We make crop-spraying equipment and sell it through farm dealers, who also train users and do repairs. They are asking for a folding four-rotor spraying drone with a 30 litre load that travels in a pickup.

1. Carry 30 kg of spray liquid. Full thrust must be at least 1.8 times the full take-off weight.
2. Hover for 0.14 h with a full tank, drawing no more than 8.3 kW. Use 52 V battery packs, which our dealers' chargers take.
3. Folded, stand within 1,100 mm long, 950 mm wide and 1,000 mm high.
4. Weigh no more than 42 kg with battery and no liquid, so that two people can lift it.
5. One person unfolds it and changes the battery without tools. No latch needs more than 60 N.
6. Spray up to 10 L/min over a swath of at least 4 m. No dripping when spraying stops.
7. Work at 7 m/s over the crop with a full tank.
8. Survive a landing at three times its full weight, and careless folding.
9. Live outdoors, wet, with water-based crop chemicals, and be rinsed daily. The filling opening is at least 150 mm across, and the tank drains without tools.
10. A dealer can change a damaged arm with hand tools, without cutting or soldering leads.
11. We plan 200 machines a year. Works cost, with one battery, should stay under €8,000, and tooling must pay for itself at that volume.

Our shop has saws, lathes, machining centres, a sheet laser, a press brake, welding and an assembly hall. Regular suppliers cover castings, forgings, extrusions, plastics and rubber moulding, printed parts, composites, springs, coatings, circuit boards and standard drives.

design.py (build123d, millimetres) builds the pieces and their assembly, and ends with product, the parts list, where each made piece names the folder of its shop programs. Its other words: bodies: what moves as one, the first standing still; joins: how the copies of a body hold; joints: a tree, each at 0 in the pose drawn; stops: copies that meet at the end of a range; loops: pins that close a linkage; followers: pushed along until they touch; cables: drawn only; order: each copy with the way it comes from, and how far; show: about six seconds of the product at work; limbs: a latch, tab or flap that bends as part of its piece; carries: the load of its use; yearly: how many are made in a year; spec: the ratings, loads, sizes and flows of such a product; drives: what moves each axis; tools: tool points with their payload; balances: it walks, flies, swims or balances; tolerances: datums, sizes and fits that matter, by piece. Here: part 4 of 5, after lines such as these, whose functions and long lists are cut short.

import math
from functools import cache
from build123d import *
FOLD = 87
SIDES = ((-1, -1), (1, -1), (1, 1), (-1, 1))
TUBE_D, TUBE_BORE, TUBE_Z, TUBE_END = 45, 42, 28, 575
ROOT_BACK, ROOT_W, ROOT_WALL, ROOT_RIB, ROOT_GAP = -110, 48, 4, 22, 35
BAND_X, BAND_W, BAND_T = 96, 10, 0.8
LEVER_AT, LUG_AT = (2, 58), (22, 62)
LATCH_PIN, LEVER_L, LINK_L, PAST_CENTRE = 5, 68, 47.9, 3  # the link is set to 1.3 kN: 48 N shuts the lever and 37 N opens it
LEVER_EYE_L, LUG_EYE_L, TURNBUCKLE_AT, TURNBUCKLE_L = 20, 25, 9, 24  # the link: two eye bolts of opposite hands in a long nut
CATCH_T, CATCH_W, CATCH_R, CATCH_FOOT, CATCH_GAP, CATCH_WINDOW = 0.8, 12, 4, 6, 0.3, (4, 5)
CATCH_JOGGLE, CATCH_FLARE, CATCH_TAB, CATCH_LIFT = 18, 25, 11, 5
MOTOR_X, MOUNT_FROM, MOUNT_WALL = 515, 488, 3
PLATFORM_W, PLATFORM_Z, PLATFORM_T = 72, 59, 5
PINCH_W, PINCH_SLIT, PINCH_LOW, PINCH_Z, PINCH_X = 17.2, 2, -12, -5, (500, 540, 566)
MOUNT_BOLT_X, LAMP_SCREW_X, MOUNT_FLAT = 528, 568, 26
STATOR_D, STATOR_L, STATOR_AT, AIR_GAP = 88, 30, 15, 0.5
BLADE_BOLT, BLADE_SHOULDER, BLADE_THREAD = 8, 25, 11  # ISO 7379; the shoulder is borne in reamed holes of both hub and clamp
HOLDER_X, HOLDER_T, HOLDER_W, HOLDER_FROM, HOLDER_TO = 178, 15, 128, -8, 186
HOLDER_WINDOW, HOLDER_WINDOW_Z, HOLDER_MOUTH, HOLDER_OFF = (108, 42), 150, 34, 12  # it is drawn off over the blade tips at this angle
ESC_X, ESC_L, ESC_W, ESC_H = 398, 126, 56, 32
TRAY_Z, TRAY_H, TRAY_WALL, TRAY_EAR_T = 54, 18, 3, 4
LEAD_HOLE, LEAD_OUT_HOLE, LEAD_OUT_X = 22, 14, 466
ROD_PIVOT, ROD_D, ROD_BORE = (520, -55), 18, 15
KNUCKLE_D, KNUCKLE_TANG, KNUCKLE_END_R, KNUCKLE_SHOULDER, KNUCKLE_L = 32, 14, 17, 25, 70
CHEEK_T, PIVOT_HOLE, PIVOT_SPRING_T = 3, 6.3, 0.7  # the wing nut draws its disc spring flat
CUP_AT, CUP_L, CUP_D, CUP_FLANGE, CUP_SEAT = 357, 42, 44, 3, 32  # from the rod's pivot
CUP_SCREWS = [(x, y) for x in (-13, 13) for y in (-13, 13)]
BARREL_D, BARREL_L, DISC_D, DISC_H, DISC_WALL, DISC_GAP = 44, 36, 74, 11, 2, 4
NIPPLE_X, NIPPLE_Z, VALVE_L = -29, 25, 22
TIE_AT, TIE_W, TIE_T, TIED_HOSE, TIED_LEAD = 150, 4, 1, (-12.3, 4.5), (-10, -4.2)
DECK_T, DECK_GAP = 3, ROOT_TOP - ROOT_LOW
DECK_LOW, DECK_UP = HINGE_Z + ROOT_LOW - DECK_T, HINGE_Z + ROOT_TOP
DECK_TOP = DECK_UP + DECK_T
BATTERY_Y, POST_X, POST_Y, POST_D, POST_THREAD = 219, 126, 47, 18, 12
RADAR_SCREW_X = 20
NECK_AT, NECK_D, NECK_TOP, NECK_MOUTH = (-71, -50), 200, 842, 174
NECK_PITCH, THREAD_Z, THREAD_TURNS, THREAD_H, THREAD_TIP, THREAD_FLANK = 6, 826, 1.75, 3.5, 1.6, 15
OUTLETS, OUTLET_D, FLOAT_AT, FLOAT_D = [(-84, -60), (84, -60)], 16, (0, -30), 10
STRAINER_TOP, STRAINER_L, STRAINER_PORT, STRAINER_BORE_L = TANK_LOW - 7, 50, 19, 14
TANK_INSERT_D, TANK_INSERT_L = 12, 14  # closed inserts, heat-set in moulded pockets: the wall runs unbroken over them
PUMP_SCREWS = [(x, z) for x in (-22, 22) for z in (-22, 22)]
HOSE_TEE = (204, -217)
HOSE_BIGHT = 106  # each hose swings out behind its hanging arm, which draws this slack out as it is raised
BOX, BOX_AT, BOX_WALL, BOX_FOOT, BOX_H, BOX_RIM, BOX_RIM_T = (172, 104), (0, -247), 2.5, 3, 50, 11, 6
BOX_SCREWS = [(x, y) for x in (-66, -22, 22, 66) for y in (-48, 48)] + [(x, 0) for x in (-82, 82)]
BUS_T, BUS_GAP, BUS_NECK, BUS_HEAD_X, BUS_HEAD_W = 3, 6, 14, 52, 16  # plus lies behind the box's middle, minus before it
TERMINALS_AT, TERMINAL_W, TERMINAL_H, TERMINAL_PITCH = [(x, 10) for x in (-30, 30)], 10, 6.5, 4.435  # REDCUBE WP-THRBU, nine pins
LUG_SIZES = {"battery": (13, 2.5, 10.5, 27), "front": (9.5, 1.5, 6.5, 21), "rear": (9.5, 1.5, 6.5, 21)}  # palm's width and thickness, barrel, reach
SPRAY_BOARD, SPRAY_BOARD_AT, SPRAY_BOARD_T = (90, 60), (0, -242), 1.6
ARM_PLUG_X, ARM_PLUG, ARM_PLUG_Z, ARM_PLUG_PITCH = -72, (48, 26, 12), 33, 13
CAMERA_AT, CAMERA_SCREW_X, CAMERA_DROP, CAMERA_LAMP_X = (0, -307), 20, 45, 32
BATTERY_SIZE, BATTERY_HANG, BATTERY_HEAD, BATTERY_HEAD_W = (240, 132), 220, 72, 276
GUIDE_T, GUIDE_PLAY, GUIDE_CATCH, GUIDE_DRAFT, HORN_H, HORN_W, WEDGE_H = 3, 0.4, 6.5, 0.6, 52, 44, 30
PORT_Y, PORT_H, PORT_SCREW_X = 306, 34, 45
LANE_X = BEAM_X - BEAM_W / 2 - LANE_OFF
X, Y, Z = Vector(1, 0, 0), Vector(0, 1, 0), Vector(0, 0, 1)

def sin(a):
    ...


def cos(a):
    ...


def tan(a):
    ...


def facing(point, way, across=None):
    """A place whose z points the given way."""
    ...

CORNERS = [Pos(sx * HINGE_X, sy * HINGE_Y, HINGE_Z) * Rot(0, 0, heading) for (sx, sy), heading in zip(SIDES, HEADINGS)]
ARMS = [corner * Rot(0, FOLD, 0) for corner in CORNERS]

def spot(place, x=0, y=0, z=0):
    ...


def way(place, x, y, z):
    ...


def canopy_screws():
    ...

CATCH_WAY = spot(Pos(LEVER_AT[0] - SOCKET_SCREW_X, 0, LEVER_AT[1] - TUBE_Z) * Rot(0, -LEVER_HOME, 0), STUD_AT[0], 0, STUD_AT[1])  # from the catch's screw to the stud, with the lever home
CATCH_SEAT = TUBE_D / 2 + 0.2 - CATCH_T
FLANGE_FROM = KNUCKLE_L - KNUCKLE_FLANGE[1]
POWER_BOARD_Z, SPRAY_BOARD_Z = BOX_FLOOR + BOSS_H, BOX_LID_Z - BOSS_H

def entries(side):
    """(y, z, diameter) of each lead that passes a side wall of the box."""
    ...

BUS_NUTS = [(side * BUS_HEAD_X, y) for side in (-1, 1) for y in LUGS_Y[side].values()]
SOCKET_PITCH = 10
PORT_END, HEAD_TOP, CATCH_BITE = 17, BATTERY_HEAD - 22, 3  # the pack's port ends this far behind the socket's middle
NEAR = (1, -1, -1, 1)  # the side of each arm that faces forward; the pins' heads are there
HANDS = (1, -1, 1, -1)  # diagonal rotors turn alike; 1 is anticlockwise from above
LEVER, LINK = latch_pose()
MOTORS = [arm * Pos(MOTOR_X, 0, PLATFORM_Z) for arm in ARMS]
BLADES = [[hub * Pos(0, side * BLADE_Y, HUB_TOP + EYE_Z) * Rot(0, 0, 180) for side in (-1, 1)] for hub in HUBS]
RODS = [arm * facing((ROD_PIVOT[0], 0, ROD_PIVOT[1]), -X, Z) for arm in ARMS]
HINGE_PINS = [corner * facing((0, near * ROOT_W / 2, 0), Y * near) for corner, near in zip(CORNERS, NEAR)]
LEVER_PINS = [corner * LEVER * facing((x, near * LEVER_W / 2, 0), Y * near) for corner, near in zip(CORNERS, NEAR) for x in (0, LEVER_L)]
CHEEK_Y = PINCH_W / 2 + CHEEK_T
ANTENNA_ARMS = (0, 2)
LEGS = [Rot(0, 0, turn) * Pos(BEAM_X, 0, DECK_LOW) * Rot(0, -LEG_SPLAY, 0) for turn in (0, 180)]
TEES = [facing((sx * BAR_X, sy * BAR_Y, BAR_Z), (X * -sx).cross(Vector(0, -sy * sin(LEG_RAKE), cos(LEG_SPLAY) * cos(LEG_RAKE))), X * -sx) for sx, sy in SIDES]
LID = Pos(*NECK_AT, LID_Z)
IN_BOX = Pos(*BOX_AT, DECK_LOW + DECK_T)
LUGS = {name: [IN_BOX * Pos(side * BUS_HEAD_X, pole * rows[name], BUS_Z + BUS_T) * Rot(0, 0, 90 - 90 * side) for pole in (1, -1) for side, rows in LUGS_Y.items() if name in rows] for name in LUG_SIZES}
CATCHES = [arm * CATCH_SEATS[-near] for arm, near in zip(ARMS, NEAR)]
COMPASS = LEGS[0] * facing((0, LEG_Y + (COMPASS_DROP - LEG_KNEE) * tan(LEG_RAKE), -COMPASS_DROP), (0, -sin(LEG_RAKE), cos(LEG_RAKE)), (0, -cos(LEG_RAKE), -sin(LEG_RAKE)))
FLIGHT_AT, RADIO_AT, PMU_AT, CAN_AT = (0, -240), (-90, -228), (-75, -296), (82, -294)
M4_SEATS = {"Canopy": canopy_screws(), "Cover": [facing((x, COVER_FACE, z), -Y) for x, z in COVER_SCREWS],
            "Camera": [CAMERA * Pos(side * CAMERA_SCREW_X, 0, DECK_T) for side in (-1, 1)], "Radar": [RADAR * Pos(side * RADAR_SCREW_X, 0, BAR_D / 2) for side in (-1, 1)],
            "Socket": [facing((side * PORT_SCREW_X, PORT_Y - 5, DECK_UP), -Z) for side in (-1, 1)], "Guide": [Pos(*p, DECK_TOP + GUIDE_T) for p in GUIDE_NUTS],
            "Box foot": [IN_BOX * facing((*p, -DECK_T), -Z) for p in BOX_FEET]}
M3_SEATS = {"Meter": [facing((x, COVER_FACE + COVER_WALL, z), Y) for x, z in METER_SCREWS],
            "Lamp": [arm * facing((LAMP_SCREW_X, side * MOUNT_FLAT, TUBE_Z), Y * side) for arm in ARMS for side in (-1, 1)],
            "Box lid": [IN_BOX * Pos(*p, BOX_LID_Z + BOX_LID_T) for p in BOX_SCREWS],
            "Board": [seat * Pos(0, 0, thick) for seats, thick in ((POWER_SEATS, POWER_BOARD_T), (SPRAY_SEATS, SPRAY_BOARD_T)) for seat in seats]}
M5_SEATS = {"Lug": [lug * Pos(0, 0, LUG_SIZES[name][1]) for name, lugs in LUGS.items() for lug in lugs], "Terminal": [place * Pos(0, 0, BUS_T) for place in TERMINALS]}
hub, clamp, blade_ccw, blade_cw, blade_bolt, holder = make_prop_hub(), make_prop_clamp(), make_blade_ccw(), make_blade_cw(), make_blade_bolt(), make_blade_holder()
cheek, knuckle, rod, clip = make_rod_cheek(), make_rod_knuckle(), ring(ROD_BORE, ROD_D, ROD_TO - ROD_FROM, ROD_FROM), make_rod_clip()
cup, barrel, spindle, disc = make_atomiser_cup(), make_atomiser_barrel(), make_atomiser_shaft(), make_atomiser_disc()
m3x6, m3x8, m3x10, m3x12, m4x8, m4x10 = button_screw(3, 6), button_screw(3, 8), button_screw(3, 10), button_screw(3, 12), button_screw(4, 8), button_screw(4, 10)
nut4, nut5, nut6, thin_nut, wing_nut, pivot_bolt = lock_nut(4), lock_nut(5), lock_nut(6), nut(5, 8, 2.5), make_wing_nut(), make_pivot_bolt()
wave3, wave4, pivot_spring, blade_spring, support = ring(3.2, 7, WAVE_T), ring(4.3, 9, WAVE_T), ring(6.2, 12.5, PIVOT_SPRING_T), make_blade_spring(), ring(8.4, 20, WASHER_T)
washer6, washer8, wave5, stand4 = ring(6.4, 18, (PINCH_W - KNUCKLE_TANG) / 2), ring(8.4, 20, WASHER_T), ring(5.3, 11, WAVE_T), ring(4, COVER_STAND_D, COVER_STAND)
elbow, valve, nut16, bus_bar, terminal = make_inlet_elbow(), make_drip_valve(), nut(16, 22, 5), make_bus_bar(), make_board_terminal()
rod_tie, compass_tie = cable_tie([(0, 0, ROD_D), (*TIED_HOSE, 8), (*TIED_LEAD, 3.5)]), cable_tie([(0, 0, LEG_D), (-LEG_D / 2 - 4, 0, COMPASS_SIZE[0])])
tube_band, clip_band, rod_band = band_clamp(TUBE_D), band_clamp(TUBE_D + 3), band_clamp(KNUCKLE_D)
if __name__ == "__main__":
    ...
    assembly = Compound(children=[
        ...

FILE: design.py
        *[arm * facing((HOLDER_X, 0, 0), X, Y) * holder for arm in ARMS],  # Blade holder
        *[arm * facing((ROD_PIVOT[0], y, ROD_PIVOT[1]), -Y, X) * cheek for arm in ARMS for y in (CHEEK_Y, -PINCH_W / 2)],  # Rod cheek
        *[place * facing((0, side * KNUCKLE_TANG / 2, 0), Y * side) * washer6 for place in RODS for side in (-1, 1)],  # Rod friction washer
        *[place * facing((0, -CHEEK_Y, 0), -Y, Z) * pivot_bolt for place in RODS],  # Rod pivot bolt
        *[place * facing((0, CHEEK_Y, 0), Y) * pivot_spring for place in RODS],  # Rod disc spring
        *[place * facing((0, CHEEK_Y + PIVOT_SPRING_T, 0), Y, Z) * wing_nut for place in RODS],  # Rod wing nut
        *[place * knuckle for place in RODS],  # Rod knuckle
        *[place * Pos(0, 0, FLANGE_FROM - BAND_W / 2 - 1) * Rot(0, 0, 90) * rod_band for place in RODS],  # Rod band
        *[place * rod for place in RODS],  # Spray rod
        *[place * Pos(0, 0, CUP_AT) * cup for place in RODS],  # Atomiser cup
        *[place * facing((*p, CUP_AT - CUP_FLANGE), -Z) * m3x8 for place in RODS for p in CUP_SCREWS],  # Atomiser screw, thread lock
        *[place * Pos(0, 0, CUP_AT) * barrel for place in RODS],  # Atomiser motor
        *[place * Pos(NIPPLE_X, 0, CUP_AT + NIPPLE_Z) * valve for place in RODS],  # Anti-drip valve
        *[place * Pos(0, 0, TIE_AT) * rod_tie for place in RODS],  # Rod tie
        *[place * Pos(0, 0, CUP_AT) * spindle for place in RODS],  # Atomiser shaft
        *[place * Pos(0, 0, CUP_AT + BARREL_L + DISC_GAP) * disc for place in RODS],  # Atomiser disc
        *[place * Pos(0, 0, CUP_AT + BARREL_L + DISC_GAP + 3.5) * nut5 for place in RODS],  # Disc nut
    ])


# ---------------------------------------------------------------- product
AL, SHEET, NYLON, HARD = "aluminium 6061-T6", "aluminium 5052-H32", "PA6-GF30", "stainless steel 420"
ANODISED, BLACK, PLASTIC, CARBON, STEEL = "#17171a anodised", "#17171a paint", "#1b1b1d plastic", "#2b2b2d plastic", "stainless steel"


def made(folder, material, finish, **more):
    return {"folder": folder, "material": material, "finish": finish, **more}


def bought(name, material=None, finish=None, grams=None, **more):
    return {key: value for key, value in {"bought": name, "material": material, "finish": finish, "grams": grams, **more}.items() if value}


def fastener(name):
    return bought(name, "stainless steel 304", STEEL)


def thread(male, d, start, end):
    return {"male": male, "d": d, "pitch": {3: 0.5, 4: 0.7, 5: 0.8, 6: 1, 10: 1.5, 16: 1.5}[d], "from": list(start), "to": list(end)}


ATOMISER = "centrifugal atomiser motor with driver, brushless 14S 61 V 60 W 12000 rpm, IP67"
PACK = "plug-in lithium battery 14S 51.8 V 30 Ah 1554 Wh, 300 A lasting 600 A peak, with protection, thermistor, fuse and switch"
PORT = "blade battery socket 80 V, 300 A lasting 600 A peak, anti-spark, with sprung catch"
BLEED_TEE = "push-in hose tee 8 mm with adhesive foot and bleed screw, EPDM seals"
OUTRUNNER = "frameless brushless outrunner motor 8830, 95 rpm/V, 52 V 2200 W, sensorless"
PIECES = {
    "Lower front deck": made("lower_front_deck", AL, ANODISED), "Lower rear deck": made("lower_rear_deck", AL, ANODISED),
    "Upper front deck": made("upper_front_deck", SHEET, ANODISED), "Upper rear deck": made("upper_rear_deck", AL, ANODISED),
    "Side beam": made("side_beam", AL, ANODISED), "Cross beam": made("cross_beam", AL, ANODISED), "Beam sleeve": made("beam_sleeve", AL, "aluminium"),
    "Tank spacer": made("tank_spacer", AL, "aluminium"), "Battery post": made("battery_post", AL, ANODISED), "Hinge root": made("hinge_root", AL, ANODISED), "Leg shoe": made("leg_shoe", AL, ANODISED),
    "Landing frame": made("landing_frame", AL, BLACK), "Crossbar": made("crossbar", AL, BLACK),
    "Left tee clamp": made("tee_clamp_left", NYLON, PLASTIC), "Right tee clamp": made("tee_clamp_right", NYLON, PLASTIC),
    "Canopy": made("canopy", "ASA", "#fbe400 plastic"),
    "Tank": made("tank", "HDPE", "#f1f0f2 plastic"),
    "Lid": made("lid", "HDPE", PLASTIC),
    "Lid gasket": made("lid_gasket", "foam", "black rubber"),  # closed-cell EPDM
    "Tank pad": made("tank_pad", "rubber EPDM", "black rubber"),  # 40 Shore A
    "Pump bracket": made("pump_bracket", AL, ANODISED), "Pump cover": made("pump_cover", "ASA", PLASTIC), "Damping pad": made("damping_pad", "foam", "#3a3a3c foam"),
    "Power board": made("power_board", "FR4", "black"), "Spray board": made("spray_board", "FR4", "green"), "Bus bar": made("bus_bar", "copper", "tin"),
    "Board box": made("board_box", "PA12", PLASTIC), "Box lid": made("box_lid", "PA12", PLASTIC), "Battery guide": made("battery_guide", NYLON, PLASTIC),
    "Box gasket": made("box_gasket", "foam", "black rubber"),  # closed-cell EPDM, self-adhesive
    "Stop block": made("stop_block", AL, ANODISED), "Fold buffer": made("fold_buffer", "rubber EPDM", "black rubber"),  # 90 Shore A
    "Latch catch": made("latch_catch", "stainless spring steel 301", "blackened steel", flexible=True),
    "Hinge pin": made("hinge_pin", HARD, STEEL), "Lever pin": made("lever_pin", HARD, STEEL), "Link pin": made("link_pin", HARD, STEEL), "Latch lever": made("latch_lever", AL, ANODISED),
    "Arm socket": made("arm_socket", AL, ANODISED), "Arm spigot": made("arm_spigot", AL, ANODISED), "Rod clip": made("rod_clip", "rubber EPDM", "black rubber"),
    "Controller tray": made("controller_tray", NYLON, PLASTIC), "Controller strap": made("controller_strap", NYLON, PLASTIC),
    "Motor mount": made("motor_mount", AL, ANODISED), "Motor base": made("motor_base", AL, ANODISED), "Bearing spacer": made("bearing_spacer", AL, "aluminium"),
    "Inner spacer": made("inner_spacer", AL, "aluminium"),
    "Rotor cap": made("rotor_cap", AL, ANODISED), "Motor shaft": made("motor_shaft", "stainless steel 303", STEEL),
    "Propeller hub": made("prop_hub", AL, ANODISED), "Propeller clamp": made("prop_clamp", AL, ANODISED),
    "Propeller blade CCW": made("blade_ccw", NYLON, "#26292a plastic"), "Propeller blade CW": made("blade_cw", NYLON, "#26292a plastic"),
    "Blade holder": made("blade_holder", "foam", "#4a484b foam"),  # firm EVA, 45 Shore C
    "Rod cheek": made("rod_cheek", AL, ANODISED), "Rod knuckle": made("rod_knuckle", AL, ANODISED),
    "Atomiser cup": made("atomiser_cup", AL, ANODISED), "Atomiser disc": made("atomiser_disc", "acetal (POM)", PLASTIC),

    # The carbon tubes come cut and drilled from their maker
    "Arm tube": bought("carbon fibre tube 45 x 42, cut to length and drilled", "carbon fibre", CARBON, 160),
    "Spray rod": bought("carbon fibre tube 18 x 15, cut to length", "carbon fibre", CARBON, 38),
    "Motor stator": bought(OUTRUNNER, "copper", "copper", 620), "Motor rotor": bought(OUTRUNNER, "steel", BLACK, 330),
    "Bearing outer ring": bought("BEARING 6001"), "Bearing inner ring": bought("BEARING 6001"), "Bearing circlip": bought("internal circlip DIN 472 28 x 1.2, stainless", "stainless steel 420", STEEL, 2),
    "Motor controller": bought("field-oriented motor controller (ESC) 14S 61 V, 80 A lasting 200 A peak, CAN and PWM, speed limit set to 3450 rpm, 12 V lamp output, potted", "aluminium", BLACK, 320),
    "Atomiser motor": bought(ATOMISER, "aluminium", "aluminium", 130, threads=[*[thread(False, 3, (*p, 0), (*p, 8)) for p in CUP_SCREWS], thread(False, 6, (NIPPLE_X, 0, NIPPLE_Z), (NIPPLE_X, 0, NIPPLE_Z + 7))]),
    "Anti-drip valve": bought("anti-drip check valve M6 to 8 mm hose, opens at 0.3 bar, 2.4 mm orifice, FKM seat", "brass", "brass", 12, threads=[thread(True, 6, (0, 0, 5.5), (0, 0, 0))]),
    "Atomiser shaft": bought(ATOMISER, "stainless steel 304", STEEL, 16, threads=[thread(True, 5, (0, 0, BARREL_L + DISC_GAP + 11), (0, 0, BARREL_L + DISC_GAP + 3))]),
    "Tip lamp": bought("LED navigation lamp 12 V 2 W, tube-end type", "PC", "clear", 22, threads=[thread(False, 3, (0, side * 20.8, LAMP_SCREW_X - TUBE_END), (0, side * 12, LAMP_SCREW_X - TUBE_END)) for side in (-1, 1)]),
    "Whip antenna": bought("whip antenna 2.4 GHz with mounting foot", "TPU", PLASTIC, 14),
    "Hinge bush": bought("flanged plain bush ISO 3547 8 x 10 x 9.5, PTFE-lined bronze", "phosphor bronze", "brass", 3),
    # The lever's eye bolt and its end of the turnbuckle have a left-hand thread; a listed thread has no hand
    "Lever eye bolt": bought("eye bolt DIN 444 M5 x 20, left-hand thread, stainless A4-70", "stainless steel 316", STEEL, 6, threads=[thread(True, 5, (0, 0, -LEVER_EYE_L), (0, 0, -7))]),
    "Lug eye bolt": bought("eye bolt DIN 444 M5 x 25, stainless A4-70", "stainless steel 316", STEEL, 7, threads=[thread(True, 5, (0, 0, -LUG_EYE_L), (0, 0, -9))]),
    "Turnbuckle nut": bought("hexagon turnbuckle nut M5 x 24, left and right-hand thread, stainless", "stainless steel 304", STEEL, 7, threads=[thread(False, 5, (0, 0, 0), (0, 0, TURNBUCKLE_L))]),
    "Rod pivot bolt": bought("cup head bolt with short square neck ISO 8678 M6 x 35, stainless", "stainless steel 304", STEEL, 10, threads=[thread(True, 6, (0, 0, -17), (0, 0, -35))]),
    "Rod friction washer": bought("wide nylon washer DIN 9021, 6.4 x 18 x 1.6", "PA6", "white plastic", 0.4),
    "Rod disc spring": bought("disc spring DIN 2093 A 12.5 x 6.2 x 0.7, stainless, 850 N flat", "stainless spring steel 301", STEEL, 0.5),
    "Blade washer": bought("nylon thrust washer 8.4 x 20 x 1.2", "PA6", "white plastic", 0.4), "Blade support washer": bought("wide washer DIN 522 8.4 x 20 x 1.2, stainless", "stainless steel 304", STEEL, 2.5),
    "Blade bush": bought("plain bush ISO 4379 8 x 12 x 10, bronze", "phosphor bronze", "brass", 5.5), "Shaft washer": bought("thick washer DIN 7349 5.3 x 15 x 2, stainless", "stainless steel 304", STEEL, 2.4),
    "Blade disc spring": bought("disc spring DIN 2093 B 16 x 8.2 x 0.6, stainless", "stainless spring steel 301", STEEL, 0.7, flexible=True),
    "Board terminal": bought("REDCUBE solder terminal M5, 85 A", "brass", "tin", 4, threads=[thread(False, 5, (0, 0, TERMINAL_H), (0, 0, 0.5))]),
    "Battery lug": bought("tube cable lug 25 mm2 M5, tinned copper", "copper", "tin", 9), "Arm lug": bought("tube cable lug 6 mm2 M5, tinned copper", "copper", "tin", 3),
    "Arm plug": bought("keyed inline plug and socket AS150U, 70 A lasting 150 A peak, in a sealing boot", "PA6", PLASTIC, 34),
    **{f"{side} entry plate": bought("snap-in membrane cable entry plate 82 x 28, IP65", "TPE", "black rubber", 12) for side in ("Left", "Right")},
    "Rod tie": bought("cable tie 4 x 150, black", "PA6", PLASTIC, 0.6), "Compass tie": bought("cable tie 4 x 150, black", "PA6", PLASTIC, 0.7),
    "Controller grommet": bought("rubber grommet for a 22 mm hole in a 1.5 mm wall", "rubber EPDM", "black rubber", 1.2),
    "Lead-out grommet": bought("rubber grommet for a 14 mm hole in a 1.5 mm wall", "rubber EPDM", "black rubber", 0.7),
    **{name: bought("rubber edge trim for 3 mm plate, cut to length", "rubber EPDM", "black rubber", 2) for name in ("Lower window trim", "Front window trim", "Hub window trim")},
    **{name: bought("self-adhesive rubber edge trim, angle 3 x 4, cut to length", "rubber EPDM", "black rubber", 0.5) for name in ("Front lane trim", "Rear lane trim")},
    "Lane tie": bought("cable tie 4 x 250, heat-stabilised, black", "PA6", PLASTIC, 1.1),
    "Blade bolt": bought("shoulder screw ISO 7379 8 x 25 M6, class 12.9, zinc flake, thread lock", "alloy steel 42CrMo4", "zinc steel", 17,
                         threads=[thread(True, 6, (0, 0, -BLADE_SHOULDER - BLADE_THREAD), (0, 0, -BLADE_SHOULDER))]),
    "Tube band": bought("worm-drive band clamp 40-50, black", "stainless steel 304", BLACK, 16), "Clip band": bought("worm-drive band clamp 40-60, stainless", "stainless steel 304", STEEL, 17),
    "Rod band": bought("worm-drive band clamp 25-40, stainless", "stainless steel 304", STEEL, 13),
    "Tank insert": bought("closed-end heat-set insert M6 for polyethylene, stainless", "stainless steel 304", STEEL, 10, threads=[thread(False, 6, (0, 0, 0), (0, 0, TANK_INSERT_L - 1.5))]),
    "Tank outlet": bought("bulkhead nipple M16 x 1.5 with low flange and EPDM seal", "PP", PLASTIC, 4, threads=[thread(True, 16, (0, 0, -22), (0, 0, -1))]),
    "Strainer": bought("bowl strainer M16 x 1.5 to 12 mm hose, 50 mesh, EPDM seals", "PP", PLASTIC, 24, threads=[thread(False, 16, (0, 0, 0), (0, 0, -STRAINER_BORE_L))]),
    "Strainer seal": bought("flat sealing washer 11 x 15 x 2.5, EPDM", "rubber EPDM", "black rubber", 0.3),
    "Level switch": bought("float level switch M10 with EPDM seal, 24 V 0.1 A", "PP", "white plastic", 18, threads=[thread(True, 10, (0, 0, -16), (0, 0, -1))]),
    "Breather": bought("tank breather valve M16 x 1.5", "PP", "#b9b9b9 plastic", 9, threads=[thread(True, 16, (0, 0, -10), (0, 0, -1))]),
    **{name: bought("lock nut M16 x 1.5, nylon", "PA6", PLASTIC, 2, threads=[thread(False, 16, (0, 0, 0), (0, 0, 5))]) for name in ("Breather nut", "Outlet nut")},
    "Pump": bought("brushless self-priming flexible-impeller pump with driver and check valve, 14S 61 V 100 W, 6 L/min at 2.5 bar, potted, IP67", "PA6-GF30", PLASTIC, 330, threads=[thread(False, 4, (x, 0, z), (x, 10, z)) for x, z in PUMP_SCREWS]),
    "Flow meter": bought("turbine flow meter 1 to 15 L/min with two outlets, 5 V", "acetal (POM)", "#d8d8d4 plastic", 40, threads=[thread(False, 3, (x, 0, 0), (x, -7, 0)) for x in (-10, 10)]),
    "Inlet elbow": bought("push-in elbow 12 mm", "PA6", PLASTIC, 9), "Pump tee": bought("push-in reducing tee 12 to 8 mm", "PA6", PLASTIC, 14),
    "Hose tee": bought(BLEED_TEE, "PA6", PLASTIC, 11), "Bleed screw": bought(BLEED_TEE, "PA6", PLASTIC, 1),
    "Flight controller": bought("flight controller with gyroscopes, accelerometers, barometer and two-antenna RTK receiver, 5 V 5 W, IP65", "ABS", "#3c4150 plastic", 90),
    "Compass": bought("compass module, 12 V 0.3 W, CAN, potted, IP67", "PC", PLASTIC, 16),
    "Radio": bought("radio link 2.4 GHz for control and video, fanless, cooled through its foot, 12 V 8 W, IP65", "aluminium", BLACK, 105), "Power module": bought("power module 14S 61 V to 12 V and 5 V, 60 W, fused, IP65", "ABS", PLASTIC, 50),
    "CAN hub": bought("CAN hub, cased distribution board 12 V 4 A, IP65", "ABS", PLASTIC, 40),
    "GNSS antenna": bought("helical GNSS antenna on a mast, M5 stud", "ABS", PLASTIC, 28, threads=[thread(True, 5, (0, 0, -6), (0, 0, 0))]),
    "Camera": bought("forward camera with two LED lamps, 12 V 10 W, IP65", "ABS", PLASTIC, 110, threads=[thread(False, 4, (side * CAMERA_SCREW_X, 0, 0), (side * CAMERA_SCREW_X, 0, -8)) for side in (-1, 1)]),
    "Head lamp": bought("forward camera with two LED lamps, 12 V 10 W, IP65", "PC", "white plastic", 3),
    "Terrain radar": bought("terrain-following radar 24 GHz, 12 V 2 W, CAN, IP67", "PC", PLASTIC, 95, threads=[thread(False, 4, (side * RADAR_SCREW_X, 0, -10), (side * RADAR_SCREW_X, 0, -23)) for side in (-1, 1)]),
    "Yellow plug": bought("sealed inline plug, radar power", "PA6", "#e3cf1c plastic", 4), "White plug": bought("sealed inline plug, radar CAN", "PA6", "white plastic", 5),
    "Coupling nut": bought("M12 coupling of a sealed inline plug, nickel-plated", "brass", "chrome", 6),
    "Black plug": bought("sealed inline plug, payload lead", "PA6", PLASTIC, 7), "Blue plug": bought("sealed inline plug, spreader", "PA6", "#2b8fe0 plastic", 7),
    "Battery socket": bought(PORT, "PA6-GF30 V0", PLASTIC, 130, threads=[thread(False, 4, (side * PORT_SCREW_X, -5, 0), (side * PORT_SCREW_X, -5, 10)) for side in (-1, 1)]),
    "Battery": bought(PACK, "PC-ABS V0", "#2a2b2e plastic", 10500), "Battery catch": bought(PORT, "PA6-GF30 V0", "#8a8b8e plastic", 6),

    **{name: fastener(size) for size, names in {
        "ISO7380 M3x6": ["Board screw"], "ISO7380 M3x8": ["Meter screw", "Atomiser screw, thread lock"], "ISO7380 M3x10": ["Box lid screw"], "ISO7380 M3x12": ["Lamp screw"],
        "ISO7380 M4x8": ["Canopy screw", "Bracket screw, thread lock", "Cover screw", "Spigot screw, thread lock", "Tube screw, thread lock"],
        "ISO7380 M4x10": ["Pump screw, thread lock", "Camera screw", "Socket screw", "Motor screw, thread lock", "Guide screw", "Box foot screw"], "ISO7380 M4x30": ["Keel bolt, thread lock"],
        "ISO7380 M5x8": ["Terminal screw"], "ISO7380 M5x10": ["Post screw, thread lock", "Lower root screw, thread lock", "Upper root screw, thread lock", "Lug screw"],
        "ISO7380 M5x12": ["Shaft screw, thread lock"], "ISO4762 M5x30": ["Stop screw, thread lock"], "ISO2338 8x10": ["Lower root dowel", "Upper root dowel"],
        "ISO4762 M4x16": ["Strap bolt"], "ISO4762 M4x25": ["Pinch bolt"], "ISO4762 M4x30": ["Radar screw", "Cheek bolt", "Antenna bolt"], "ISO4762 M4x45": ["Hub screw, thread lock"],
        "ISO4762 M4x60": ["Mount bolt"], "ISO4762 M5x40": ["Leg bolt"], "ISO4762 M6x75": ["Cross beam bolt"], "ISO4762 M6x80": ["Frame bolt, thread lock", "Tank bolt, thread lock"],
        "TAPPING 2.9x16": ["Controller screw"], "TAPPING 4.2x16": ["Tee screw"],
        "ISO10511 M4": ["Strap nut", "Mount nut", "Pinch nut"], "ISO7040 M5": ["Leg nut", "Disc nut"], "ISO7040 M6": ["Frame nut"], "ISO4035 M5": ["Link jam nut"], "ISO4035 M10": ["Level switch nut"],
        "CLINCH M4": ["Canopy clinch nut", "Bracket clinch nut", "Guide clinch nut"], "CLINCH M5": ["Antenna clinch nut", "Bus clinch nut"], "STANDOFF M4x10": ["Cover standoff"],
        "DIN137 M3": [f"{seat} washer" for seat in M3_SEATS], "DIN137 M4": [f"{seat} washer" for seat in M4_SEATS], "DIN137 M5": [f"{seat} washer" for seat in M5_SEATS],
        "DIN6799 4": ["Lever clip", "Link clip"], "DIN6799 6": ["Hinge clip"]}.items() for name in names},
    "Catch stud": bought("grooved pin ISO 8742 3 x 30, stainless", "stainless steel 304", STEEL, 1.7),
    "Rod wing nut": bought("self-locking wing nut M6 with nylon insert, stainless", "stainless steel 304", BLACK, 7, threads=[thread(False, 6, (0, 0, 0), (0, 0, 9.8))]),
    "Box foot insert": bought("INSERT M4x6"), "Rim insert": bought("INSERT M3x4"), "Board insert": bought("INSERT M3x4"),
}

PLACES = ("front left", "front right", "rear right", "rear left")


def copies(name, first, count=1):
    return [f"{name}-{first + i}" for i in range(count)]


def own(k, name, count=1):
    """The copies of a piece that belong to arm k."""
    return copies(name, k * count + 1, count)


def one(k, name):
    return f"{name}-{k + 1}"


def owns(k, counts):
    return [copy for name, count in counts.items() for copy in own(k, name, count)]


def blades_of(k):
    return own(k // 2, "Propeller blade CCW" if HANDS[k] > 0 else "Propeller blade CW", 2)


def whip_of(k):
    return [f"Whip antenna-{ANTENNA_ARMS.index(k) + 1}"] if k in ANTENNA_ARMS else []


def pinch_bolts(k):
    return own(k, "Cheek bolt", 2) + own(k // 2, "Antenna bolt" if k in ANTENNA_ARMS else "Pinch bolt")


def v(vector):
    return [round(c, 4) for c in vector]


def hinge(name, on, moves, place, axis, **more):
    return {"name": name, "type": "hinge", "on": on, "moves": moves, "at": v(place.position), "axis": v(way(place, *axis)), **more}


BODIES = {"frame": [], "lid": ["Lid-1", "Lid gasket-1", "Breather-1", "Breather nut-1"], "battery": ["Battery-1"], "battery catch": ["Battery catch-1"]}
JOINTS = [
    {"name": "lid", "type": "screw", "on": "frame", "moves": "lid", "at": v(LID.position), "axis": [0, 0, 1], "pitch": NECK_PITCH, "range": [0, 900], "comes_out": True},
    {"name": "battery", "type": "slide", "on": "frame", "moves": "battery", "at": [0, BATTERY_Y, DECK_TOP], "axis": [0, 0, 1], "range": [0, BATTERY_HANG + HORN_H + 10], "comes_out": True,
     "holds_by": "hand", "after": {"battery catch": CATCH_BITE + 1}},
    {"name": "battery catch", "type": "slide", "on": "frame", "moves": "battery catch", "at": [0, PORT_Y + PORT_END + 7, DECK_TOP + HEAD_TOP + 3.7], "axis": [0, 1, 0], "range": [0, CATCH_BITE + 1],
     "holds_by": ["Battery catch-1", "Battery socket-1"]},  # its spring is inside the bought socket
]
STOPS = [{"joint": "battery", "at": 0, "between": ["Battery-1", "Battery guide-1"]}, {"joint": "lid", "at": 0, "between": ["Lid-1", "Tank-1"]}]
LOOPS, DRIVES, LIMBS, FOLLOWERS = [], [], [], []
BOX_INSERTS = copies("Box foot insert", 1, 4) + copies("Rim insert", 1, len(BOX_SCREWS)) + copies("Board insert", 1, 4)
JOINS = [
    *[[nut_copy, "Lower front deck-1", "press"] for nut_copy in copies("Bracket clinch nut", 1, 2)],
    *[[nut_copy, "Upper front deck-1", "press"] for nut_copy in copies("Canopy clinch nut", 1, 4) + copies("Antenna clinch nut", 1, 2)],
    *[[stand, "Pump bracket-1", "press"] for stand in copies("Cover standoff", 1, 4)],
    *[[insert, "Tank-1", "press"] for insert in copies("Tank insert", 1, 4)],
    *[[nut_copy, "Upper rear deck-1", "press"] for nut_copy in copies("Guide clinch nut", 1, 4)],
    *[[nut_copy, f"Bus bar-{n // len(BUS_NUTS) + 1}", "press"] for n, nut_copy in enumerate(copies("Bus clinch nut", 1, 2 * len(BUS_NUTS)))],
    *[[insert, "Board box-1", "press"] for insert in BOX_INSERTS], *[[insert, "Box lid-1", "press"] for insert in copies("Board insert", 5, 4)],
    *[[terminal, "Power board-1", "solder"] for terminal in copies("Board terminal", 1, 4)], ["Box gasket-1", "Box lid-1", "glue"],
    *[[f"{side} entry plate-1", "Board box-1", "snap"] for side in ("Left", "Right")],
    *[[tie, tied, "tie"] for tie in copies("Compass tie", 1, 2) for tied in ("Compass-1", "Landing frame-1")],
    *[[tie, f"Side beam-{n // 2 + 1}", "tie"] for n, tie in enumerate(copies("Lane tie", 1, 4))],
    ["Front lane trim-1", "Lower front deck-1", "glue"], ["Rear lane trim-1", "Lower rear deck-1", "glue"],
    *[[pad, f"Side beam-{n // 4 + 1}", "glue"] for n, pad in enumerate(copies("Tank pad", 1, 8))],
    *[[unit, "Upper front deck-1", "glue"] for unit in ("Damping pad-1", "Radio-1", "Power module-1", "CAN hub-1")],
    *[[tee, "Lower front deck-1", "glue"] for tee in copies("Hose tee", 1, 2)],
    ["Flight controller-1", "Damping pad-1", "glue"], ["Lid gasket-1", "Lid-1", "press"],
    # Tee and elbows grip the pumps' ports by collets and O-rings of their own
    *[[fitting, f"Pump-{n}", "press"] for n in (1, 2) for fitting in ("Pump tee-1", f"Inlet elbow-{n}")],
]
for k, at in enumerate(PLACES):
    arm, corner = ARMS[k], CORNERS[k]
    BODIES[f"{at} arm"] = whip_of(k) + pinch_bolts(k) + owns(k, {
        "Arm socket": 1, "Hinge bush": 2, "Link pin": 1, "Link clip": 1, "Arm spigot": 1, "Spigot screw, thread lock": 2, "Latch catch": 1, "Keel bolt, thread lock": 2,
        "Arm tube": 1, "Tube screw, thread lock": 1, "Controller grommet": 1, "Lead-out grommet": 1, "Tube band": 1,
        "Rod clip": 1, "Clip band": 1, "Controller tray": 1, "Controller strap": 1, "Strap bolt": 4, "Strap nut": 4, "Motor controller": 1, "Controller screw": 4, "Motor mount": 1, "Mount bolt": 1,
        "Mount nut": 1, "Pinch nut": 3, "Tip lamp": 1, "Lamp washer": 2, "Lamp screw": 2, "Motor base": 1, "Motor screw, thread lock": 4, "Motor stator": 1, "Bearing outer ring": 2, "Bearing spacer": 1,
        "Bearing circlip": 1, "Rod cheek": 2, "Rod friction washer": 2, "Rod pivot bolt": 1, "Rod disc spring": 1, "Rod wing nut": 1})
    BODIES[f"{at} lever"] = owns(k, {"Latch lever": 1, "Catch stud": 1, "Lever pin": 2, "Lever clip": 2})
    BODIES[f"{at} link"] = owns(k, {"Lever eye bolt": 1, "Turnbuckle nut": 1, "Link jam nut": 1, "Lug eye bolt": 1})
    BODIES[f"{at} rotor"] = owns(k, {"Motor rotor": 1, "Rotor cap": 1, "Motor shaft": 1, "Shaft washer": 1, "Shaft screw, thread lock": 1, "Bearing inner ring": 2, "Inner spacer": 1,
                                     "Propeller hub": 1, "Propeller clamp": 1, "Hub screw, thread lock": 4, "Blade bolt": 2, "Blade washer": 2, "Blade support washer": 2, "Blade disc spring": 4})
    BODIES[f"{at} holder"] = own(k, "Blade holder")
    BODIES[f"{at} rod"] = owns(k, {"Rod knuckle": 1, "Rod band": 1, "Spray rod": 1, "Atomiser cup": 1, "Atomiser screw, thread lock": 4, "Atomiser motor": 1, "Anti-drip valve": 1, "Rod tie": 1})
    BODIES[f"{at} disc"] = owns(k, {"Atomiser shaft": 1, "Atomiser disc": 1, "Disc nut": 1})
    JOINTS += [
        # The raised arm is held by its toggle, past centre, and the toggle by its safety catch
        hinge(f"{at} arm fold", "frame", f"{at} arm", corner, -Y, range=[0, FOLD], holds_by=[f"{at} catch", one(k, "Catch stud")]),
        # Lever and link don't turn all round: the loop gives them their range
        hinge(f"{at} latch lever", "frame", f"{at} lever", corner * LEVER, -Y),
        hinge(f"{at} latch link", f"{at} lever", f"{at} link", corner * LEVER * Pos(LEVER_L, 0, 0), -Y),
        {"name": f"{at} holder", "type": "slide", "on": "frame", "moves": f"{at} holder", "at": v(spot(arm, HOLDER_X, 0, TUBE_Z)), "axis": v(way(arm, -cos(HOLDER_OFF), 0, sin(HOLDER_OFF))), "range": [0, 400], "loose": True},
        hinge(f"{at} rotor", f"{at} arm", f"{at} rotor", MOTORS[k], Z * HANDS[k], after={f"{at} arm fold": FOLD, f"{at} blade 1": 90, f"{at} blade 2": 90}),
        hinge(f"{at} rod fold", f"{at} arm", f"{at} rod", RODS[k], -Y, range=[0, 90], after={f"{at} arm fold": FOLD}, holds_by=[own(k, "Rod friction washer", 2)[0], one(k, "Rod knuckle")]),
        hinge(f"{at} atomiser", f"{at} rod", f"{at} disc", RODS[k] * Pos(0, 0, CUP_AT + BARREL_L), Z),
    ]
    # With its twin out of the way a blade swings 10 to 14 degrees further inward, to the hub's block; its range starts where both lie side by side
    for n, blade_copy in enumerate(blades_of(k)):
        BODIES[f"{at} blade {n + 1}"] = [blade_copy, own(k, "Blade bush", 2)[n]]
        JOINS.append([own(k, "Blade bush", 2)[n], blade_copy, "press"])
        JOINTS.append(hinge(f"{at} blade {n + 1}", f"{at} rotor", f"{at} blade {n + 1}", BLADES[k][n], Z * (1 - 2 * n), range=[0, 188], after={f"{at} arm fold": FOLD},
                            holds_by=[own(k, "Blade support washer", 2)[n], blade_copy]))
    # The turnbuckle is set so that the arm's faces butt 8 degrees before lever and link are in line. Pressing the lever home strains the link, until the lever
    # lies on the socket's lug 3 degrees past centre and the catch drops over its stud. The loop is rigid, so its motion ends where the faces butt
    LOOPS.append({"between": [f"{at} link", f"{at} arm"], "at": v(spot(arm, LUG_AT[0], 0, LUG_AT[1])), "axis": v(way(arm, 0, 1, 0))})
    # The leaf bends beyond its foot: the stud rides up its flare, and a thumb lifts it off the stud with 9 N
    LIMBS.append({"name": f"{at} catch", "of": one(k, "Latch catch"), "box": [[CATCH_FOOT, -CATCH_W, -CATCH_SEAT], [2 * CATCH_WAY.length, CATCH_W, CATCH_SEAT]],
                  "at": v(spot(CATCHES[k], CATCH_FOOT, 0, CATCH_T / 2)), "axis": v(way(CATCHES[k], 0, -1, 0)), "range": [0, CATCH_LIFT]})
    FOLLOWERS.append({"joint": f"{at} catch", "between": [f"{at} catch", one(k, "Catch stud")], "toward": -1})
    STOPS += [{"joint": f"{at} arm fold", "at": angle, "between": [one(k, "Arm socket"), one(k, stop)]} for angle, stop in ((0, "Fold buffer"), (FOLD, "Hinge root"))]
    STOPS += [{"joint": f"{at} rod fold", "at": 90, "between": [one(k, "Rod knuckle"), own(k, "Rod cheek", 2)[0]]},
              {"joint": f"{at} rod fold", "at": 0, "between": [one(k, "Spray rod"), one(k, "Rod clip")]}]
    DRIVES += [{"joint": f"{at} rotor", "by": [one(k, "Motor stator"), one(k, "Motor rotor")], "rated": 8, "peak": 17, "speed": 3450 * 6},
               {"joint": f"{at} atomiser", "by": [one(k, "Atomiser motor"), one(k, "Atomiser shaft")], "rated": 0.04, "peak": 0.1, "speed": 12000 * 6}]
    JOINS += [[one(k, a), one(k, b), how] for a, b, how in (
        ("Arm spigot", "Arm socket", "clamp"), ("Fold buffer", "Stop block", "glue"), ("Catch stud", "Latch lever", "press"), ("Rod tie", "Spray rod", "tie"),
        ("Arm tube", "Arm spigot", "glue"), ("Tube band", "Arm tube", "clamp"), ("Clip band", "Rod clip", "clamp"), ("Clip band", "Arm tube", "clamp"),
        ("Motor mount", "Arm tube", "clamp"), ("Controller strap", "Arm tube", "clamp"), ("Motor stator", "Motor base", "glue"), ("Motor rotor", "Rotor cap", "glue"),
        ("Motor shaft", "Rotor cap", "press"), ("Bearing circlip", "Motor base", "snap"), ("Rod band", "Rod knuckle", "clamp"), ("Spray rod", "Rod knuckle", "glue"), ("Spray rod", "Atomiser cup", "glue"))]
    JOINS += [[copy, one(k, seat), "press"] for name, seat in (("Hinge bush", "Arm socket"), ("Bearing outer ring", "Motor base"), ("Bearing inner ring", "Motor shaft"), ("Lower root dowel", "Hinge root"))
              for copy in own(k, name, 2)] + [[one(k, "Upper root dowel"), one(k, "Hinge root"), "press"]]
    JOINS += [[one(k, "Left tee clamp"), tube, "clamp"] for tube in (f"Landing frame-{1 if SIDES[k][0] > 0 else 2}", f"Crossbar-{1 if SIDES[k][1] < 0 else 2}")]


# ---- Order of assembly
def put(names, direction=None, travel=40, **more):
    step = {"put": [names] if isinstance(names, str) else list(names), **more}
    return {**step, "from": v(direction), "travel": travel} if direction else step


def group(name, steps, direction=None, travel=40, **more):
    return [{"group": name, "steps": steps}, put(f"@{name}", direction, travel, **more)]


def arm_steps(k):
    at, near = PLACES[k], NEAR[k]
    out, side, up = (way(ARMS[k], *axis) for axis in (X, Y, Z))

    def pair(name, travel, first=-1, count=2, start=0):
        return [put(own(k, name, count)[start + n], side * first * (1 - 2 * n), travel) for n in range(2)]

    link_way = way(CORNERS[k] * LINK, 0, 0, 1)
    link = [put(one(k, "Lug eye bolt")), put(one(k, "Link jam nut"), -link_way, 20), put(one(k, "Turnbuckle nut"), -link_way, 20), put(one(k, "Lever eye bolt"), -link_way, 20)]
    bearings = [[own(k, "Bearing outer ring", 2)[n], own(k, "Bearing inner ring", 2)[n]] for n in range(2)]
    bell = [put(one(k, "Rotor cap")), put(one(k, "Motor shaft"), up, 70), put(one(k, "Motor rotor"), -up, 50)]
    motor = [put(one(k, "Motor base")), put(bearings[1], -up, 50), put(one(k, "Bearing spacer"), -up, 40), put(one(k, "Inner spacer"), -up, 40), put(bearings[0], -up, 20),
             put(one(k, "Bearing circlip"), -up, 10), put(one(k, "Motor stator"), up, 45), *group(f"{at} bell", bell, up, 70), put(one(k, "Shaft washer"), -up, 10), put(one(k, "Shaft screw, thread lock"), -up, 20)]
    rod = [put(one(k, "Rod knuckle")), put(one(k, "Rod band"), out, 90), put(one(k, "Spray rod"), -out, 50),
           *group(f"{at} atomiser", [put([one(k, "Atomiser motor"), one(k, "Atomiser shaft")]), put(one(k, "Atomiser cup"), out, 10), put(own(k, "Atomiser screw, thread lock", 4), out, 15),
                                     put(one(k, "Anti-drip valve"), out, 10), put(one(k, "Atomiser disc"), -out, 20), put(one(k, "Disc nut"), -out, 15)], -out, 45),
           put(one(k, "Rod tie"), in_place="tied")]
    springs = own(k, "Blade disc spring", 4)
    blades = [step for name, bush in list(zip(blades_of(k), own(k, "Blade bush", 2)))[::-HANDS[k]] for step in group(f"{name} with bush", [put(name), put(bush, up, 15)], up, 40)]
    propeller = [put(one(k, "Propeller hub")), put(own(k, "Blade washer", 2), up, 20), *blades, put(own(k, "Blade support washer", 2), up, 20),
                 put(springs[0::2], up, 20), put(springs[1::2], up, 20), put(one(k, "Propeller clamp"), up, 20), put(own(k, "Blade bolt", 2), up, 40)]
    steps = [
        put(one(k, "Arm socket")), *pair("Hinge bush", 20), put(one(k, "Arm spigot"), out, 70), put(one(k, "Latch catch"), side * -near, 15), *pair("Spigot screw, thread lock", 15),
        put(own(k, "Keel bolt, thread lock", 2), -side), put(one(k, "Arm tube"), out, 70), put(one(k, "Tube screw, thread lock"), -up, 15),
        put(one(k, "Tube band"), out, 500), put(one(k, "Clip band"), out, 340), put(one(k, "Rod clip"), out, 340), put(one(k, "Controller grommet"), up, 15), put(one(k, "Lead-out grommet"), -up, 15),
        put(one(k, "Controller tray"), up), put(one(k, "Controller strap"), -up, 60), put(own(k, "Strap bolt", 4), up), put(own(k, "Strap nut", 4), -up),
        put(one(k, "Motor controller"), up), put(own(k, "Controller screw", 4), up),
        put(one(k, "Motor mount"), out, 100), put(one(k, "Mount bolt"), side * near, 70), put(one(k, "Mount nut"), side * -near, 15), put(one(k, "Tip lamp"), out, 30), *pair("Lamp washer", 20), *pair("Lamp screw", 20),
        *group(f"{at} motor", motor, up, 30), put(own(k, "Motor screw, thread lock", 4), -up, 20),
        *pair("Rod cheek", 30, 1), put(pinch_bolts(k), side), *[put(whip, -side, 30) for whip in whip_of(k)], put(own(k, "Pinch nut", 3), -side, 20),
        *group(f"{at} rod", rod, -up, 70), put(own(k, "Rod friction washer", 2), -up, 50), put(one(k, "Rod pivot bolt"), -side, 45), put(one(k, "Rod disc spring"), side, 20), put(one(k, "Rod wing nut"), side, 20),
        put(one(k, "Blade holder"), up, 70), *group(f"{at} propeller", propeller, path=[v(up * 5), v(out * 260)]), put(own(k, "Hub screw, thread lock", 4), up, 50),
        *group(f"{at} link", link, up, 30), put(one(k, "Link pin"), side * near, 25), put(one(k, "Link clip"), up, 15)]
    level, lever_up = way(CORNERS[k], 1, 0, 0), way(CORNERS[k] * LEVER, 0, 0, 1)
    clips = [(one(k, "Hinge clip"), HINGE_PINS[k]), *zip(own(k, "Lever clip", 2), LEVER_PINS[2 * k:])]
    return [put(one(k, "Arm plug"), level, 120), *group(f"{at} stop", [put(one(k, "Stop block")), put(one(k, "Fold buffer"), level, 10)], -Z, 20), put(own(k, "Stop screw, thread lock", 2), -Z),
            *group(f"{at} arm", steps, level, 150), put(one(k, "Hinge pin"), side * near, 60),
            *group(f"{at} lever", [put(one(k, "Latch lever")), put(one(k, "Catch stud"), side * -near, 35)], lever_up, 40), put(own(k, "Lever pin", 2), side * near, 40),
            *[put(name, way(place, -1, 0, 0), 15) for name, place in clips]]


def leg_steps(n):
    down, outward = way(LEGS[n], 0, 0, -1), way(LEGS[n], 1, 0, 0)
    return [put(f"Landing frame-{n + 1}", down, 60), put(own(n, "Leg bolt", 2), outward, 50), put(own(n, "Leg nut", 2), -outward, 12)]

def tee_steps(k):
    across = way(TEES[k], 0, 0, 1)
    return [put(one(k, "Left tee clamp"), across, 25), put(one(k, "Right tee clamp"), -across, 25), put(own(k, "Tee screw", 5), across, 25)]


def screws_on_washers(seat, count, direction, travel=20, first=1):
    return [put(copies(f"{seat} {name}", first, count), direction, travel) for name in ("washer", "screw")]


def box_steps():
    """The box is wired and shut on the bench; its leads are already through the membranes."""
    bars = [step for n in range(2) for step in group(f"bus bar {n + 1}", [put(one(n, "Bus bar")), put(own(n, "Bus clinch nut", len(BUS_NUTS)), -Z, 10)], Z, 45)]
    lid = [put("Box lid-1"), put(["Box gasket-1", *copies("Board insert", 5, 4)], -Z, 10), put("Spray board-1", -Z, 20), *screws_on_washers("Board", 4, -Z, first=5)]
    return [put("Board box-1"), put(BOX_INSERTS[:4], -Z, 10), put(BOX_INSERTS[4:], Z, 45), put("Left entry plate-1", -X, 10), put("Right entry plate-1", X, 10),
            *group("power board", [put("Power board-1"), put(copies("Board terminal", 1, 4), Z, 10)], Z, 45), *screws_on_washers("Board", 4, Z, 45), *bars, *screws_on_washers("Terminal", 4, Z),
            *[put(f"{name} lug-{n}", path=[[0, 0, 3], v(way(place, -12, 0, 0)), [0, 0, 35]]) for name, lugs in (("Battery", LUGS["battery"]), ("Arm", LUGS["front"] + LUGS["rear"])) for n, place in enumerate(lugs, 1)],
            *[step for n in range(1, 11) for step in screws_on_washers("Lug", 1, Z, 35, n)], *group("box lid", lid, Z, 30), *screws_on_washers("Box lid", len(BOX_SCREWS), Z)]


ORDER = [
    put(["Lower front deck-1", "Lower rear deck-1"]), put(copies("Bracket clinch nut", 1, 2) + copies("Lower window trim", 1, 2) + ["Front lane trim-1", "Rear lane trim-1"], Z, 15),
    put(copies("Hinge root", 1, 4), Z), put(copies("Lower root screw, thread lock", 1, 16), -Z, 20), put(copies("Lower root dowel", 1, 8), -Z, 15),
    put(copies("Side beam", 1, 2) + copies("Cross beam", 1, 2), Z, 70), put(copies("Beam sleeve", 1, 12) + copies("Tank spacer", 1, 4), Z, 70), put(copies("Battery post", 1, 4), Z), put(copies("Post screw, thread lock", 1, 4), -Z, 20),
    put(["Camera-1", "Head lamp-1", "Head lamp-2"], -Z), *screws_on_washers("Camera", 2, Z, 70),
    *group("upper front deck", [put("Upper front deck-1"), *[put(f"Canopy clinch nut-{n + 1}", way(place, 0, 0, -1), 10) for n, place in enumerate(canopy_screws())],
                                put([*copies("Antenna clinch nut", 1, 2), "Front window trim-1", "Hub window trim-1"], -Z, 15)], Z),
    *group("upper rear deck", [put("Upper rear deck-1"), put(copies("Guide clinch nut", 1, 4), -Z, 10), put(["Battery socket-1", "Battery catch-1"], Z), *screws_on_washers("Socket", 2, -Z)], Z),
    put(copies("Upper root screw, thread lock", 1, 16) + copies("Post screw, thread lock", 5, 4), Z, 20), put(copies("Leg shoe", 1, 4), -Z),
    put(copies("Frame bolt, thread lock", 1, 8) + copies("Cross beam bolt", 1, 4), Z, 90), put(copies("Frame nut", 1, 4), -Z, 20), put(copies("Upper root dowel", 1, 4), Z, 15),
    put(copies("Battery guide", 1, 2), Z, 20), *screws_on_washers("Guide", 4, Z), *group("board box", box_steps(), Y, 120), *screws_on_washers("Box foot", 4, -Z),
    *leg_steps(0), *leg_steps(1), put("Crossbar-1", -Y, 60),
    *group("rear crossbar", [put("Crossbar-2"), put("Terrain radar-1", -Z), *screws_on_washers("Radar", 2, Z, 40)], Y, 80), *[step for k in range(4) for step in tee_steps(k)],
    put("Compass-1", way(COMPASS, -1, 0, 0), 20), put(copies("Compass tie", 1, 2), in_place="tied"),
    *group("pumps", [put("Pump bracket-1"), put(copies("Cover standoff", 1, 4), Y, 15), put("Pump-1", Y), put("Pump tee-1", X, 15), put("Pump-2", X, 15), put(copies("Pump screw, thread lock", 1, 8), -Y, 20),
                     put(copies("Inlet elbow", 1, 2), Y, 15)], Y, 30),
    put(copies("Bracket screw, thread lock", 1, 2), -Z, 20), *[put([one(n, "Hose tee"), one(n, "Bleed screw")], -Z, 20) for n in range(2)],
    *group("pump cover", [put("Pump cover-1"), put("Flow meter-1", -Y), *screws_on_washers("Meter", 2, Y)], -Y, 90), *screws_on_washers("Cover", 4, -Y),
    put(["Damping pad-1", "Radio-1", "Power module-1", "CAN hub-1", *copies("GNSS antenna", 1, 2)], Z), put("Flight controller-1", Z),
    put(["White plug-1", "Coupling nut-2", "Blue plug-1", "Coupling nut-4"], -Y), put([*copies("Yellow plug", 1, 2), "Coupling nut-1", *copies("Black plug", 1, 2), "Coupling nut-3"], -Y),
    # The arms are fitted and plugged in while the bay and the lanes beside the tank are still open
    *[step for k in range(4) for step in arm_steps(k)], put(copies("Lane tie", 1, 4), in_place="tied"), put("Canopy-1", Z, 190),
    *[step for n, place in enumerate(canopy_screws(), 1) for step in screws_on_washers("Canopy", 1, way(place, 0, 0, 1), first=n)], put(copies("Tank pad", 1, 8), Z),
    *group("tank", [put("Tank-1"), put(copies("Tank insert", 1, 4), -Z, 20),
                    *[put(name, path=[[0, 0, 60], [NECK_AT[0] - x, NECK_AT[1] - y, 0], [0, 0, 420]]) for name, (x, y) in zip(["Tank outlet-1", "Tank outlet-2", "Level switch-1"], [*OUTLETS, FLOAT_AT])],
                    put([*copies("Outlet nut", 1, 2), "Level switch nut-1"], -Z, 25),
                    *[step for n in range(2) for step in group(f"strainer {n + 1}", [put(one(n, "Strainer")), put(one(n, "Strainer seal"), Z, 20)], -Z, 20)]], Z, 460),
    put(copies("Tank bolt, thread lock", 1, 4), -Z, 90), *group("lid", [put("Lid-1"), put("Lid gasket-1", -Z, 25), put("Breather-1", Z, 20), put("Breather nut-1", -Z, 20)], Z, 30, lead=NECK_PITCH, at=v(LID.position)),
    put("Battery-1", Z, 300, aside={"Battery catch-1": [0, CATCH_BITE + 0.5, 0]}),
]


# 52 V (42 to 60.9 V), 160 A in hover with a full tank, 478 A for seconds: battery, with its own switch, fuse and protection -> socket -> two 25 mm2 leads, side by side -> bus bars in the box.
#   Each motor: lugs on the bus bars -> two 10 AWG leads, 40 A in hover, 120 A for seconds -> arm plug -> on in braided sleeves to its controller -> three phase leads. No mechanical brake and no encoder.
#   Spray board: XT30 on the power board, behind a 15 A ceramic fuse. It feeds and commands two pumps (2.1 A each) and four atomisers (1.3 A each), and reads flow meter and level switch.
#   Power module: XT30 on the power board, behind a 3 A ceramic fuse.
# 12 V, 4 A, from the power module: radio, CAN hub, and through the hub camera with lamps, terrain radar, compass and the spare plugs under the nose.
# 5 V, 2 A, from the power module: flight controller and its two GNSS antennas. Each tip lamp takes 12 V from its arm's controller.
# Signals: one five-core lead from the flight controller to each motor controller; CAN from the hub to spray board, radar, compass and battery; video from the camera to the radio; coax from the radio to two whips.
# Liquid: tank -> two strainers -> two pumps -> tee -> flow meter -> two hose tees -> four anti-drip valves, which shut when the pumps stop -> atomisers.
#   A dry line is primed with the hose tees' bleed screws open, until liquid comes; the level switch stops the pumps before they draw air again.
# Each lead and hose ends at its socket or port; the small leads' plugs, there and beside each arm plug, and the hoses' collets are not drawn
# Stop: the radio disarms the four controllers; the battery's switch cuts all power. If one rotor is lost, the controllers brake the other three through their motors.
RED, DARK, HOSE = "#c8202c plastic", "black rubber", "#dfe9e6 plastic"


def on(body, place, *points):
    return [(body, spot(place, *p)) for p in points]


def fixed(*points, sx=1):
    return [("frame", Vector(sx * x, y, z)) for x, y, z in points]


def free(place, *points):
    """Corners of a loop that hangs between two bodies."""
    return on(None, place, *points)


def lead(d, finish, *legs):
    """A cable along straight legs. Its corners are rounded as widely as their neighbours allow, but to 3.2 diameters between and above the decks."""
    corners = [corner for leg in legs for corner in leg]
    spans = [b[1] - a[1] for a, b in zip(corners, corners[1:])]
    turns = [0, *[tan(a.get_angle(b) / 2) if corner[0] else 0 for a, b, corner in zip(spans, spans[1:], corners[1:])], 0]
    room = [span.length / max(turns[n] + turns[n + 1], 0.001) for n, span in enumerate(spans)]
    through = [(*corners[0], spans[0])]
    for n, (body, at) in enumerate(corners[1:-1], 1):
        back = min(room[n - 1], room[n], (3.2 if at.Z > DECK_LOW else 25) * d) * turns[n]
        for span, sign in ((spans[n - 1], -1), (spans[n], 1)):
            point = at + span.normalized() * sign * back
            if body and (point - through[-1][1]).length > 1.5 and (point - corners[-1][1]).length > 1.5:
                through.append((body, point, span))
    through.append((*corners[-1], spans[-1]))
    return {"d": d, "finish": finish, "through": [[body, [round(c, 1) for c in at], v(span.normalized())] for body, at, span in through]}


def through_hinge(k, y, z, start=None):
    """Out of the frame through the root, round the open joint and into the socket."""
    arm, reach = f"{PLACES[k]} arm", (TUBE_Z + z) * tan(FOLD / 2)
    return [*on("frame", CORNERS[k], start or (ROOT_BACK - 22, y, TUBE_Z + z), (-8, y, TUBE_Z + z)), *free(CORNERS[k], (reach, y, TUBE_Z + z)), *on(arm, ARMS[k], (14, y, TUBE_Z + z))]


def through_wall(side, name, inside, outside):
    """Squarely through an entry plate of the box, between two distances from its middle."""
    y, z, _ = entries(side)[name]
    return on("frame", IN_BOX, (side * inside, y, z), (side * outside, y, z))


SPRAY_SOCKET_Z, SPRAY_FRONT = DECK_LOW + DECK_T + SPRAY_BOARD_Z - SPRAY_BOARD_T - 5, SPRAY_BOARD_AT[1] - SPRAY_BOARD[1] / 2 + 3


def from_spray_board(side, name, outside, front_x=None):
    """From a socket in the board's side, or in its front edge, out of the box."""
    y = BOX_AT[1] + entries(side)[name][0]
    start = [(side * (SPRAY_BOARD[0] / 2 - 3), y, SPRAY_SOCKET_Z), (side * 56, y, SPRAY_SOCKET_Z)] if front_x is None else [(front_x, SPRAY_FRONT, SPRAY_SOCKET_Z), (front_x, y, SPRAY_SOCKET_Z)]
    return fixed(*start) + through_wall(side, name, 70, outside)


def arm_leads(k):
    at, arm_place, (sx, sy) = PLACES[k], ARMS[k], SIDES[k]
    arm, rod, rear, near = f"{at} arm", f"{at} rod", sy > 0, NEAR[k]
    end, esc_z = at.split()[0], TRAY_Z + TRAY_H

    def bay(z, *points):
        """From the front bay to the root."""
        return fixed(*points, *([(130, -197, z), (LANE_X, -195, z), (LANE_X, -170, z), (LANE_X, 140, z)] if rear else []), sx=sx)

    leads = []
    for finish, pole in ((DARK, -1), (RED, 1)):
        y, lane, half = -pole * near * ARM_PLUG_PITCH / 2, 631 + 2.5 * pole, ARM_PLUG[0] / 2
        turn = bay(lane, *[(114, -224, lane)] * (pole < 0)) if rear else bay(0, (118 + 3 * pole, -208 - 6 * pole, 640))
        leads.append(lead(5, finish, through_wall(sx, (end, pole), BUS_HEAD_X + LUG_SIZES[end][3] - 1, 104 + 3 * rear), turn, on("frame", CORNERS[k], (ROOT_BACK - 22, y, ARM_PLUG_Z), (ARM_PLUG_X - half, y, ARM_PLUG_Z))))
        leads.append(lead(6.5, finish, through_hinge(k, y * 0.55, 4, (ARM_PLUG_X + half, y, ARM_PLUG_Z)), on(arm, arm_place, (ESC_X - 32, y * 0.6, TUBE_Z + 4), (ESC_X - 8, y * 0.6, TUBE_Z + 4), (ESC_X - 8, y * 0.6, esc_z - 3))))
    port = (5, 15)[not rear]
    start = bay(638.5, (port, FLIGHT_AT[1] - 34, 683), (port, -304, 683), (port, -304, 654 - 5 * rear), (93, -304, 654 - 5 * rear), (93, -220, 654 - 5 * rear))
    leads.append(lead(4, DARK, start, through_hinge(k, 0, -4), on(arm, arm_place, (ESC_X, 0, TUBE_Z - 4), (ESC_X, 0, esc_z))))
    leads.append(lead(2.5, DARK, on(arm, arm_place, (ESC_X + 6, -3, esc_z), (ESC_X - 2, -5, 58), (ESC_X - 2, -5, 38), (500, 0, 38), (TUBE_END - 14, 0, 38))))
    leads += [lead(4, DARK, on(arm, arm_place, (ESC_X + 41, y, esc_z - 2.3), (449, y, esc_z - 2.3), (460, y * 0.75, 63), (476, y * 0.75, 63), (MOTOR_X - 33, y * 0.75, PLATFORM_Z + STATOR_AT - 5))) for y in (-8, 0, 8)]
    start = from_spray_board(sx, end, 100) + bay(643, (110, -206, 643))
    leads.append(lead(3.5, DARK, start, through_hinge(k, -4, -7), on(arm, arm_place, (LEAD_OUT_X - 1, -2, TUBE_Z - 7), (LEAD_OUT_X, -2, -12), (490, -22, -20), (548, -22, -20), (548, -22, -42)), free(arm_place, (548, -22, -84)),
                      on(rod, RODS[k], (-27, -19, 30), (-25, -17, 72), (*TIED_LEAD, TIE_AT - 20), (*TIED_LEAD, TIE_AT + 20), (-11.5, -2, 225), (-11.5, -2, 290), (-17.6, -17.6, 335), (-17.6, -17.6, CUP_AT + 7))))
    if k in ANTENNA_ARMS:
        y = RADIO_AT[1] - SOCKET_PITCH * (not rear)
        start = fixed((RADIO_AT[0] + 31, y, 681), (-34 + 4 * rear, y, 681), (-34 + 4 * rear, -301, 681), (-30 + 4 * rear, -304, 660), (sx * 92, -304, 660), (sx * 92, -216, 660)) + bay(648)
        leads.append(lead(2.5, DARK, start, through_hinge(k, 4, -7), on(arm, arm_place, (LEAD_OUT_X + 1, 3, TUBE_Z - 7), (LEAD_OUT_X + 2, 2, -6), (492, -22, 4), (554, -22, 4), (PINCH_X[2], -20, -14), (PINCH_X[2], -15, -26))))
    tee, beside = (HOSE_TEE[0], HOSE_TEE[1] + 17 * sy, DECK_LOW - 8), -sx * sy  # the hose passes under the stop block
    start = fixed(tee, (tee[0], -192, tee[2]), (211, -165, tee[2]), (211, 170, tee[2]), (tee[0], 215, tee[2]), (tee[0], 17 - HOSE_TEE[1], tee[2]), sx=sx) if rear else fixed(tee, sx=sx)
    leads.append(lead(8, HOSE, start, fixed((tee[0], sy * 250, tee[2]), sx=sx), on("frame", CORNERS[k], (-35, 0, -44)), free(CORNERS[k], (-22, beside * HOSE_BIGHT * 0.8, -60)),
                      on(arm, arm_place, (82, beside * HOSE_BIGHT, -30), (150, beside * 10, -9), (200, -6, -10), (430, -6, -11), (490, -31, -14), (556, -31, -14), (556, -31, -44)), free(arm_place, (556, -28, -96)),
                      on(rod, RODS[k], (-38, -14, 30), (-30, -3, 75), (*TIED_HOSE, TIE_AT - 18), (*TIED_HOSE, TIE_AT + 18), (-23, 0, 235), (NIPPLE_X, 0, 330), (NIPPLE_X, 0, CUP_AT + NIPPLE_Z - VALVE_L))))
    return leads
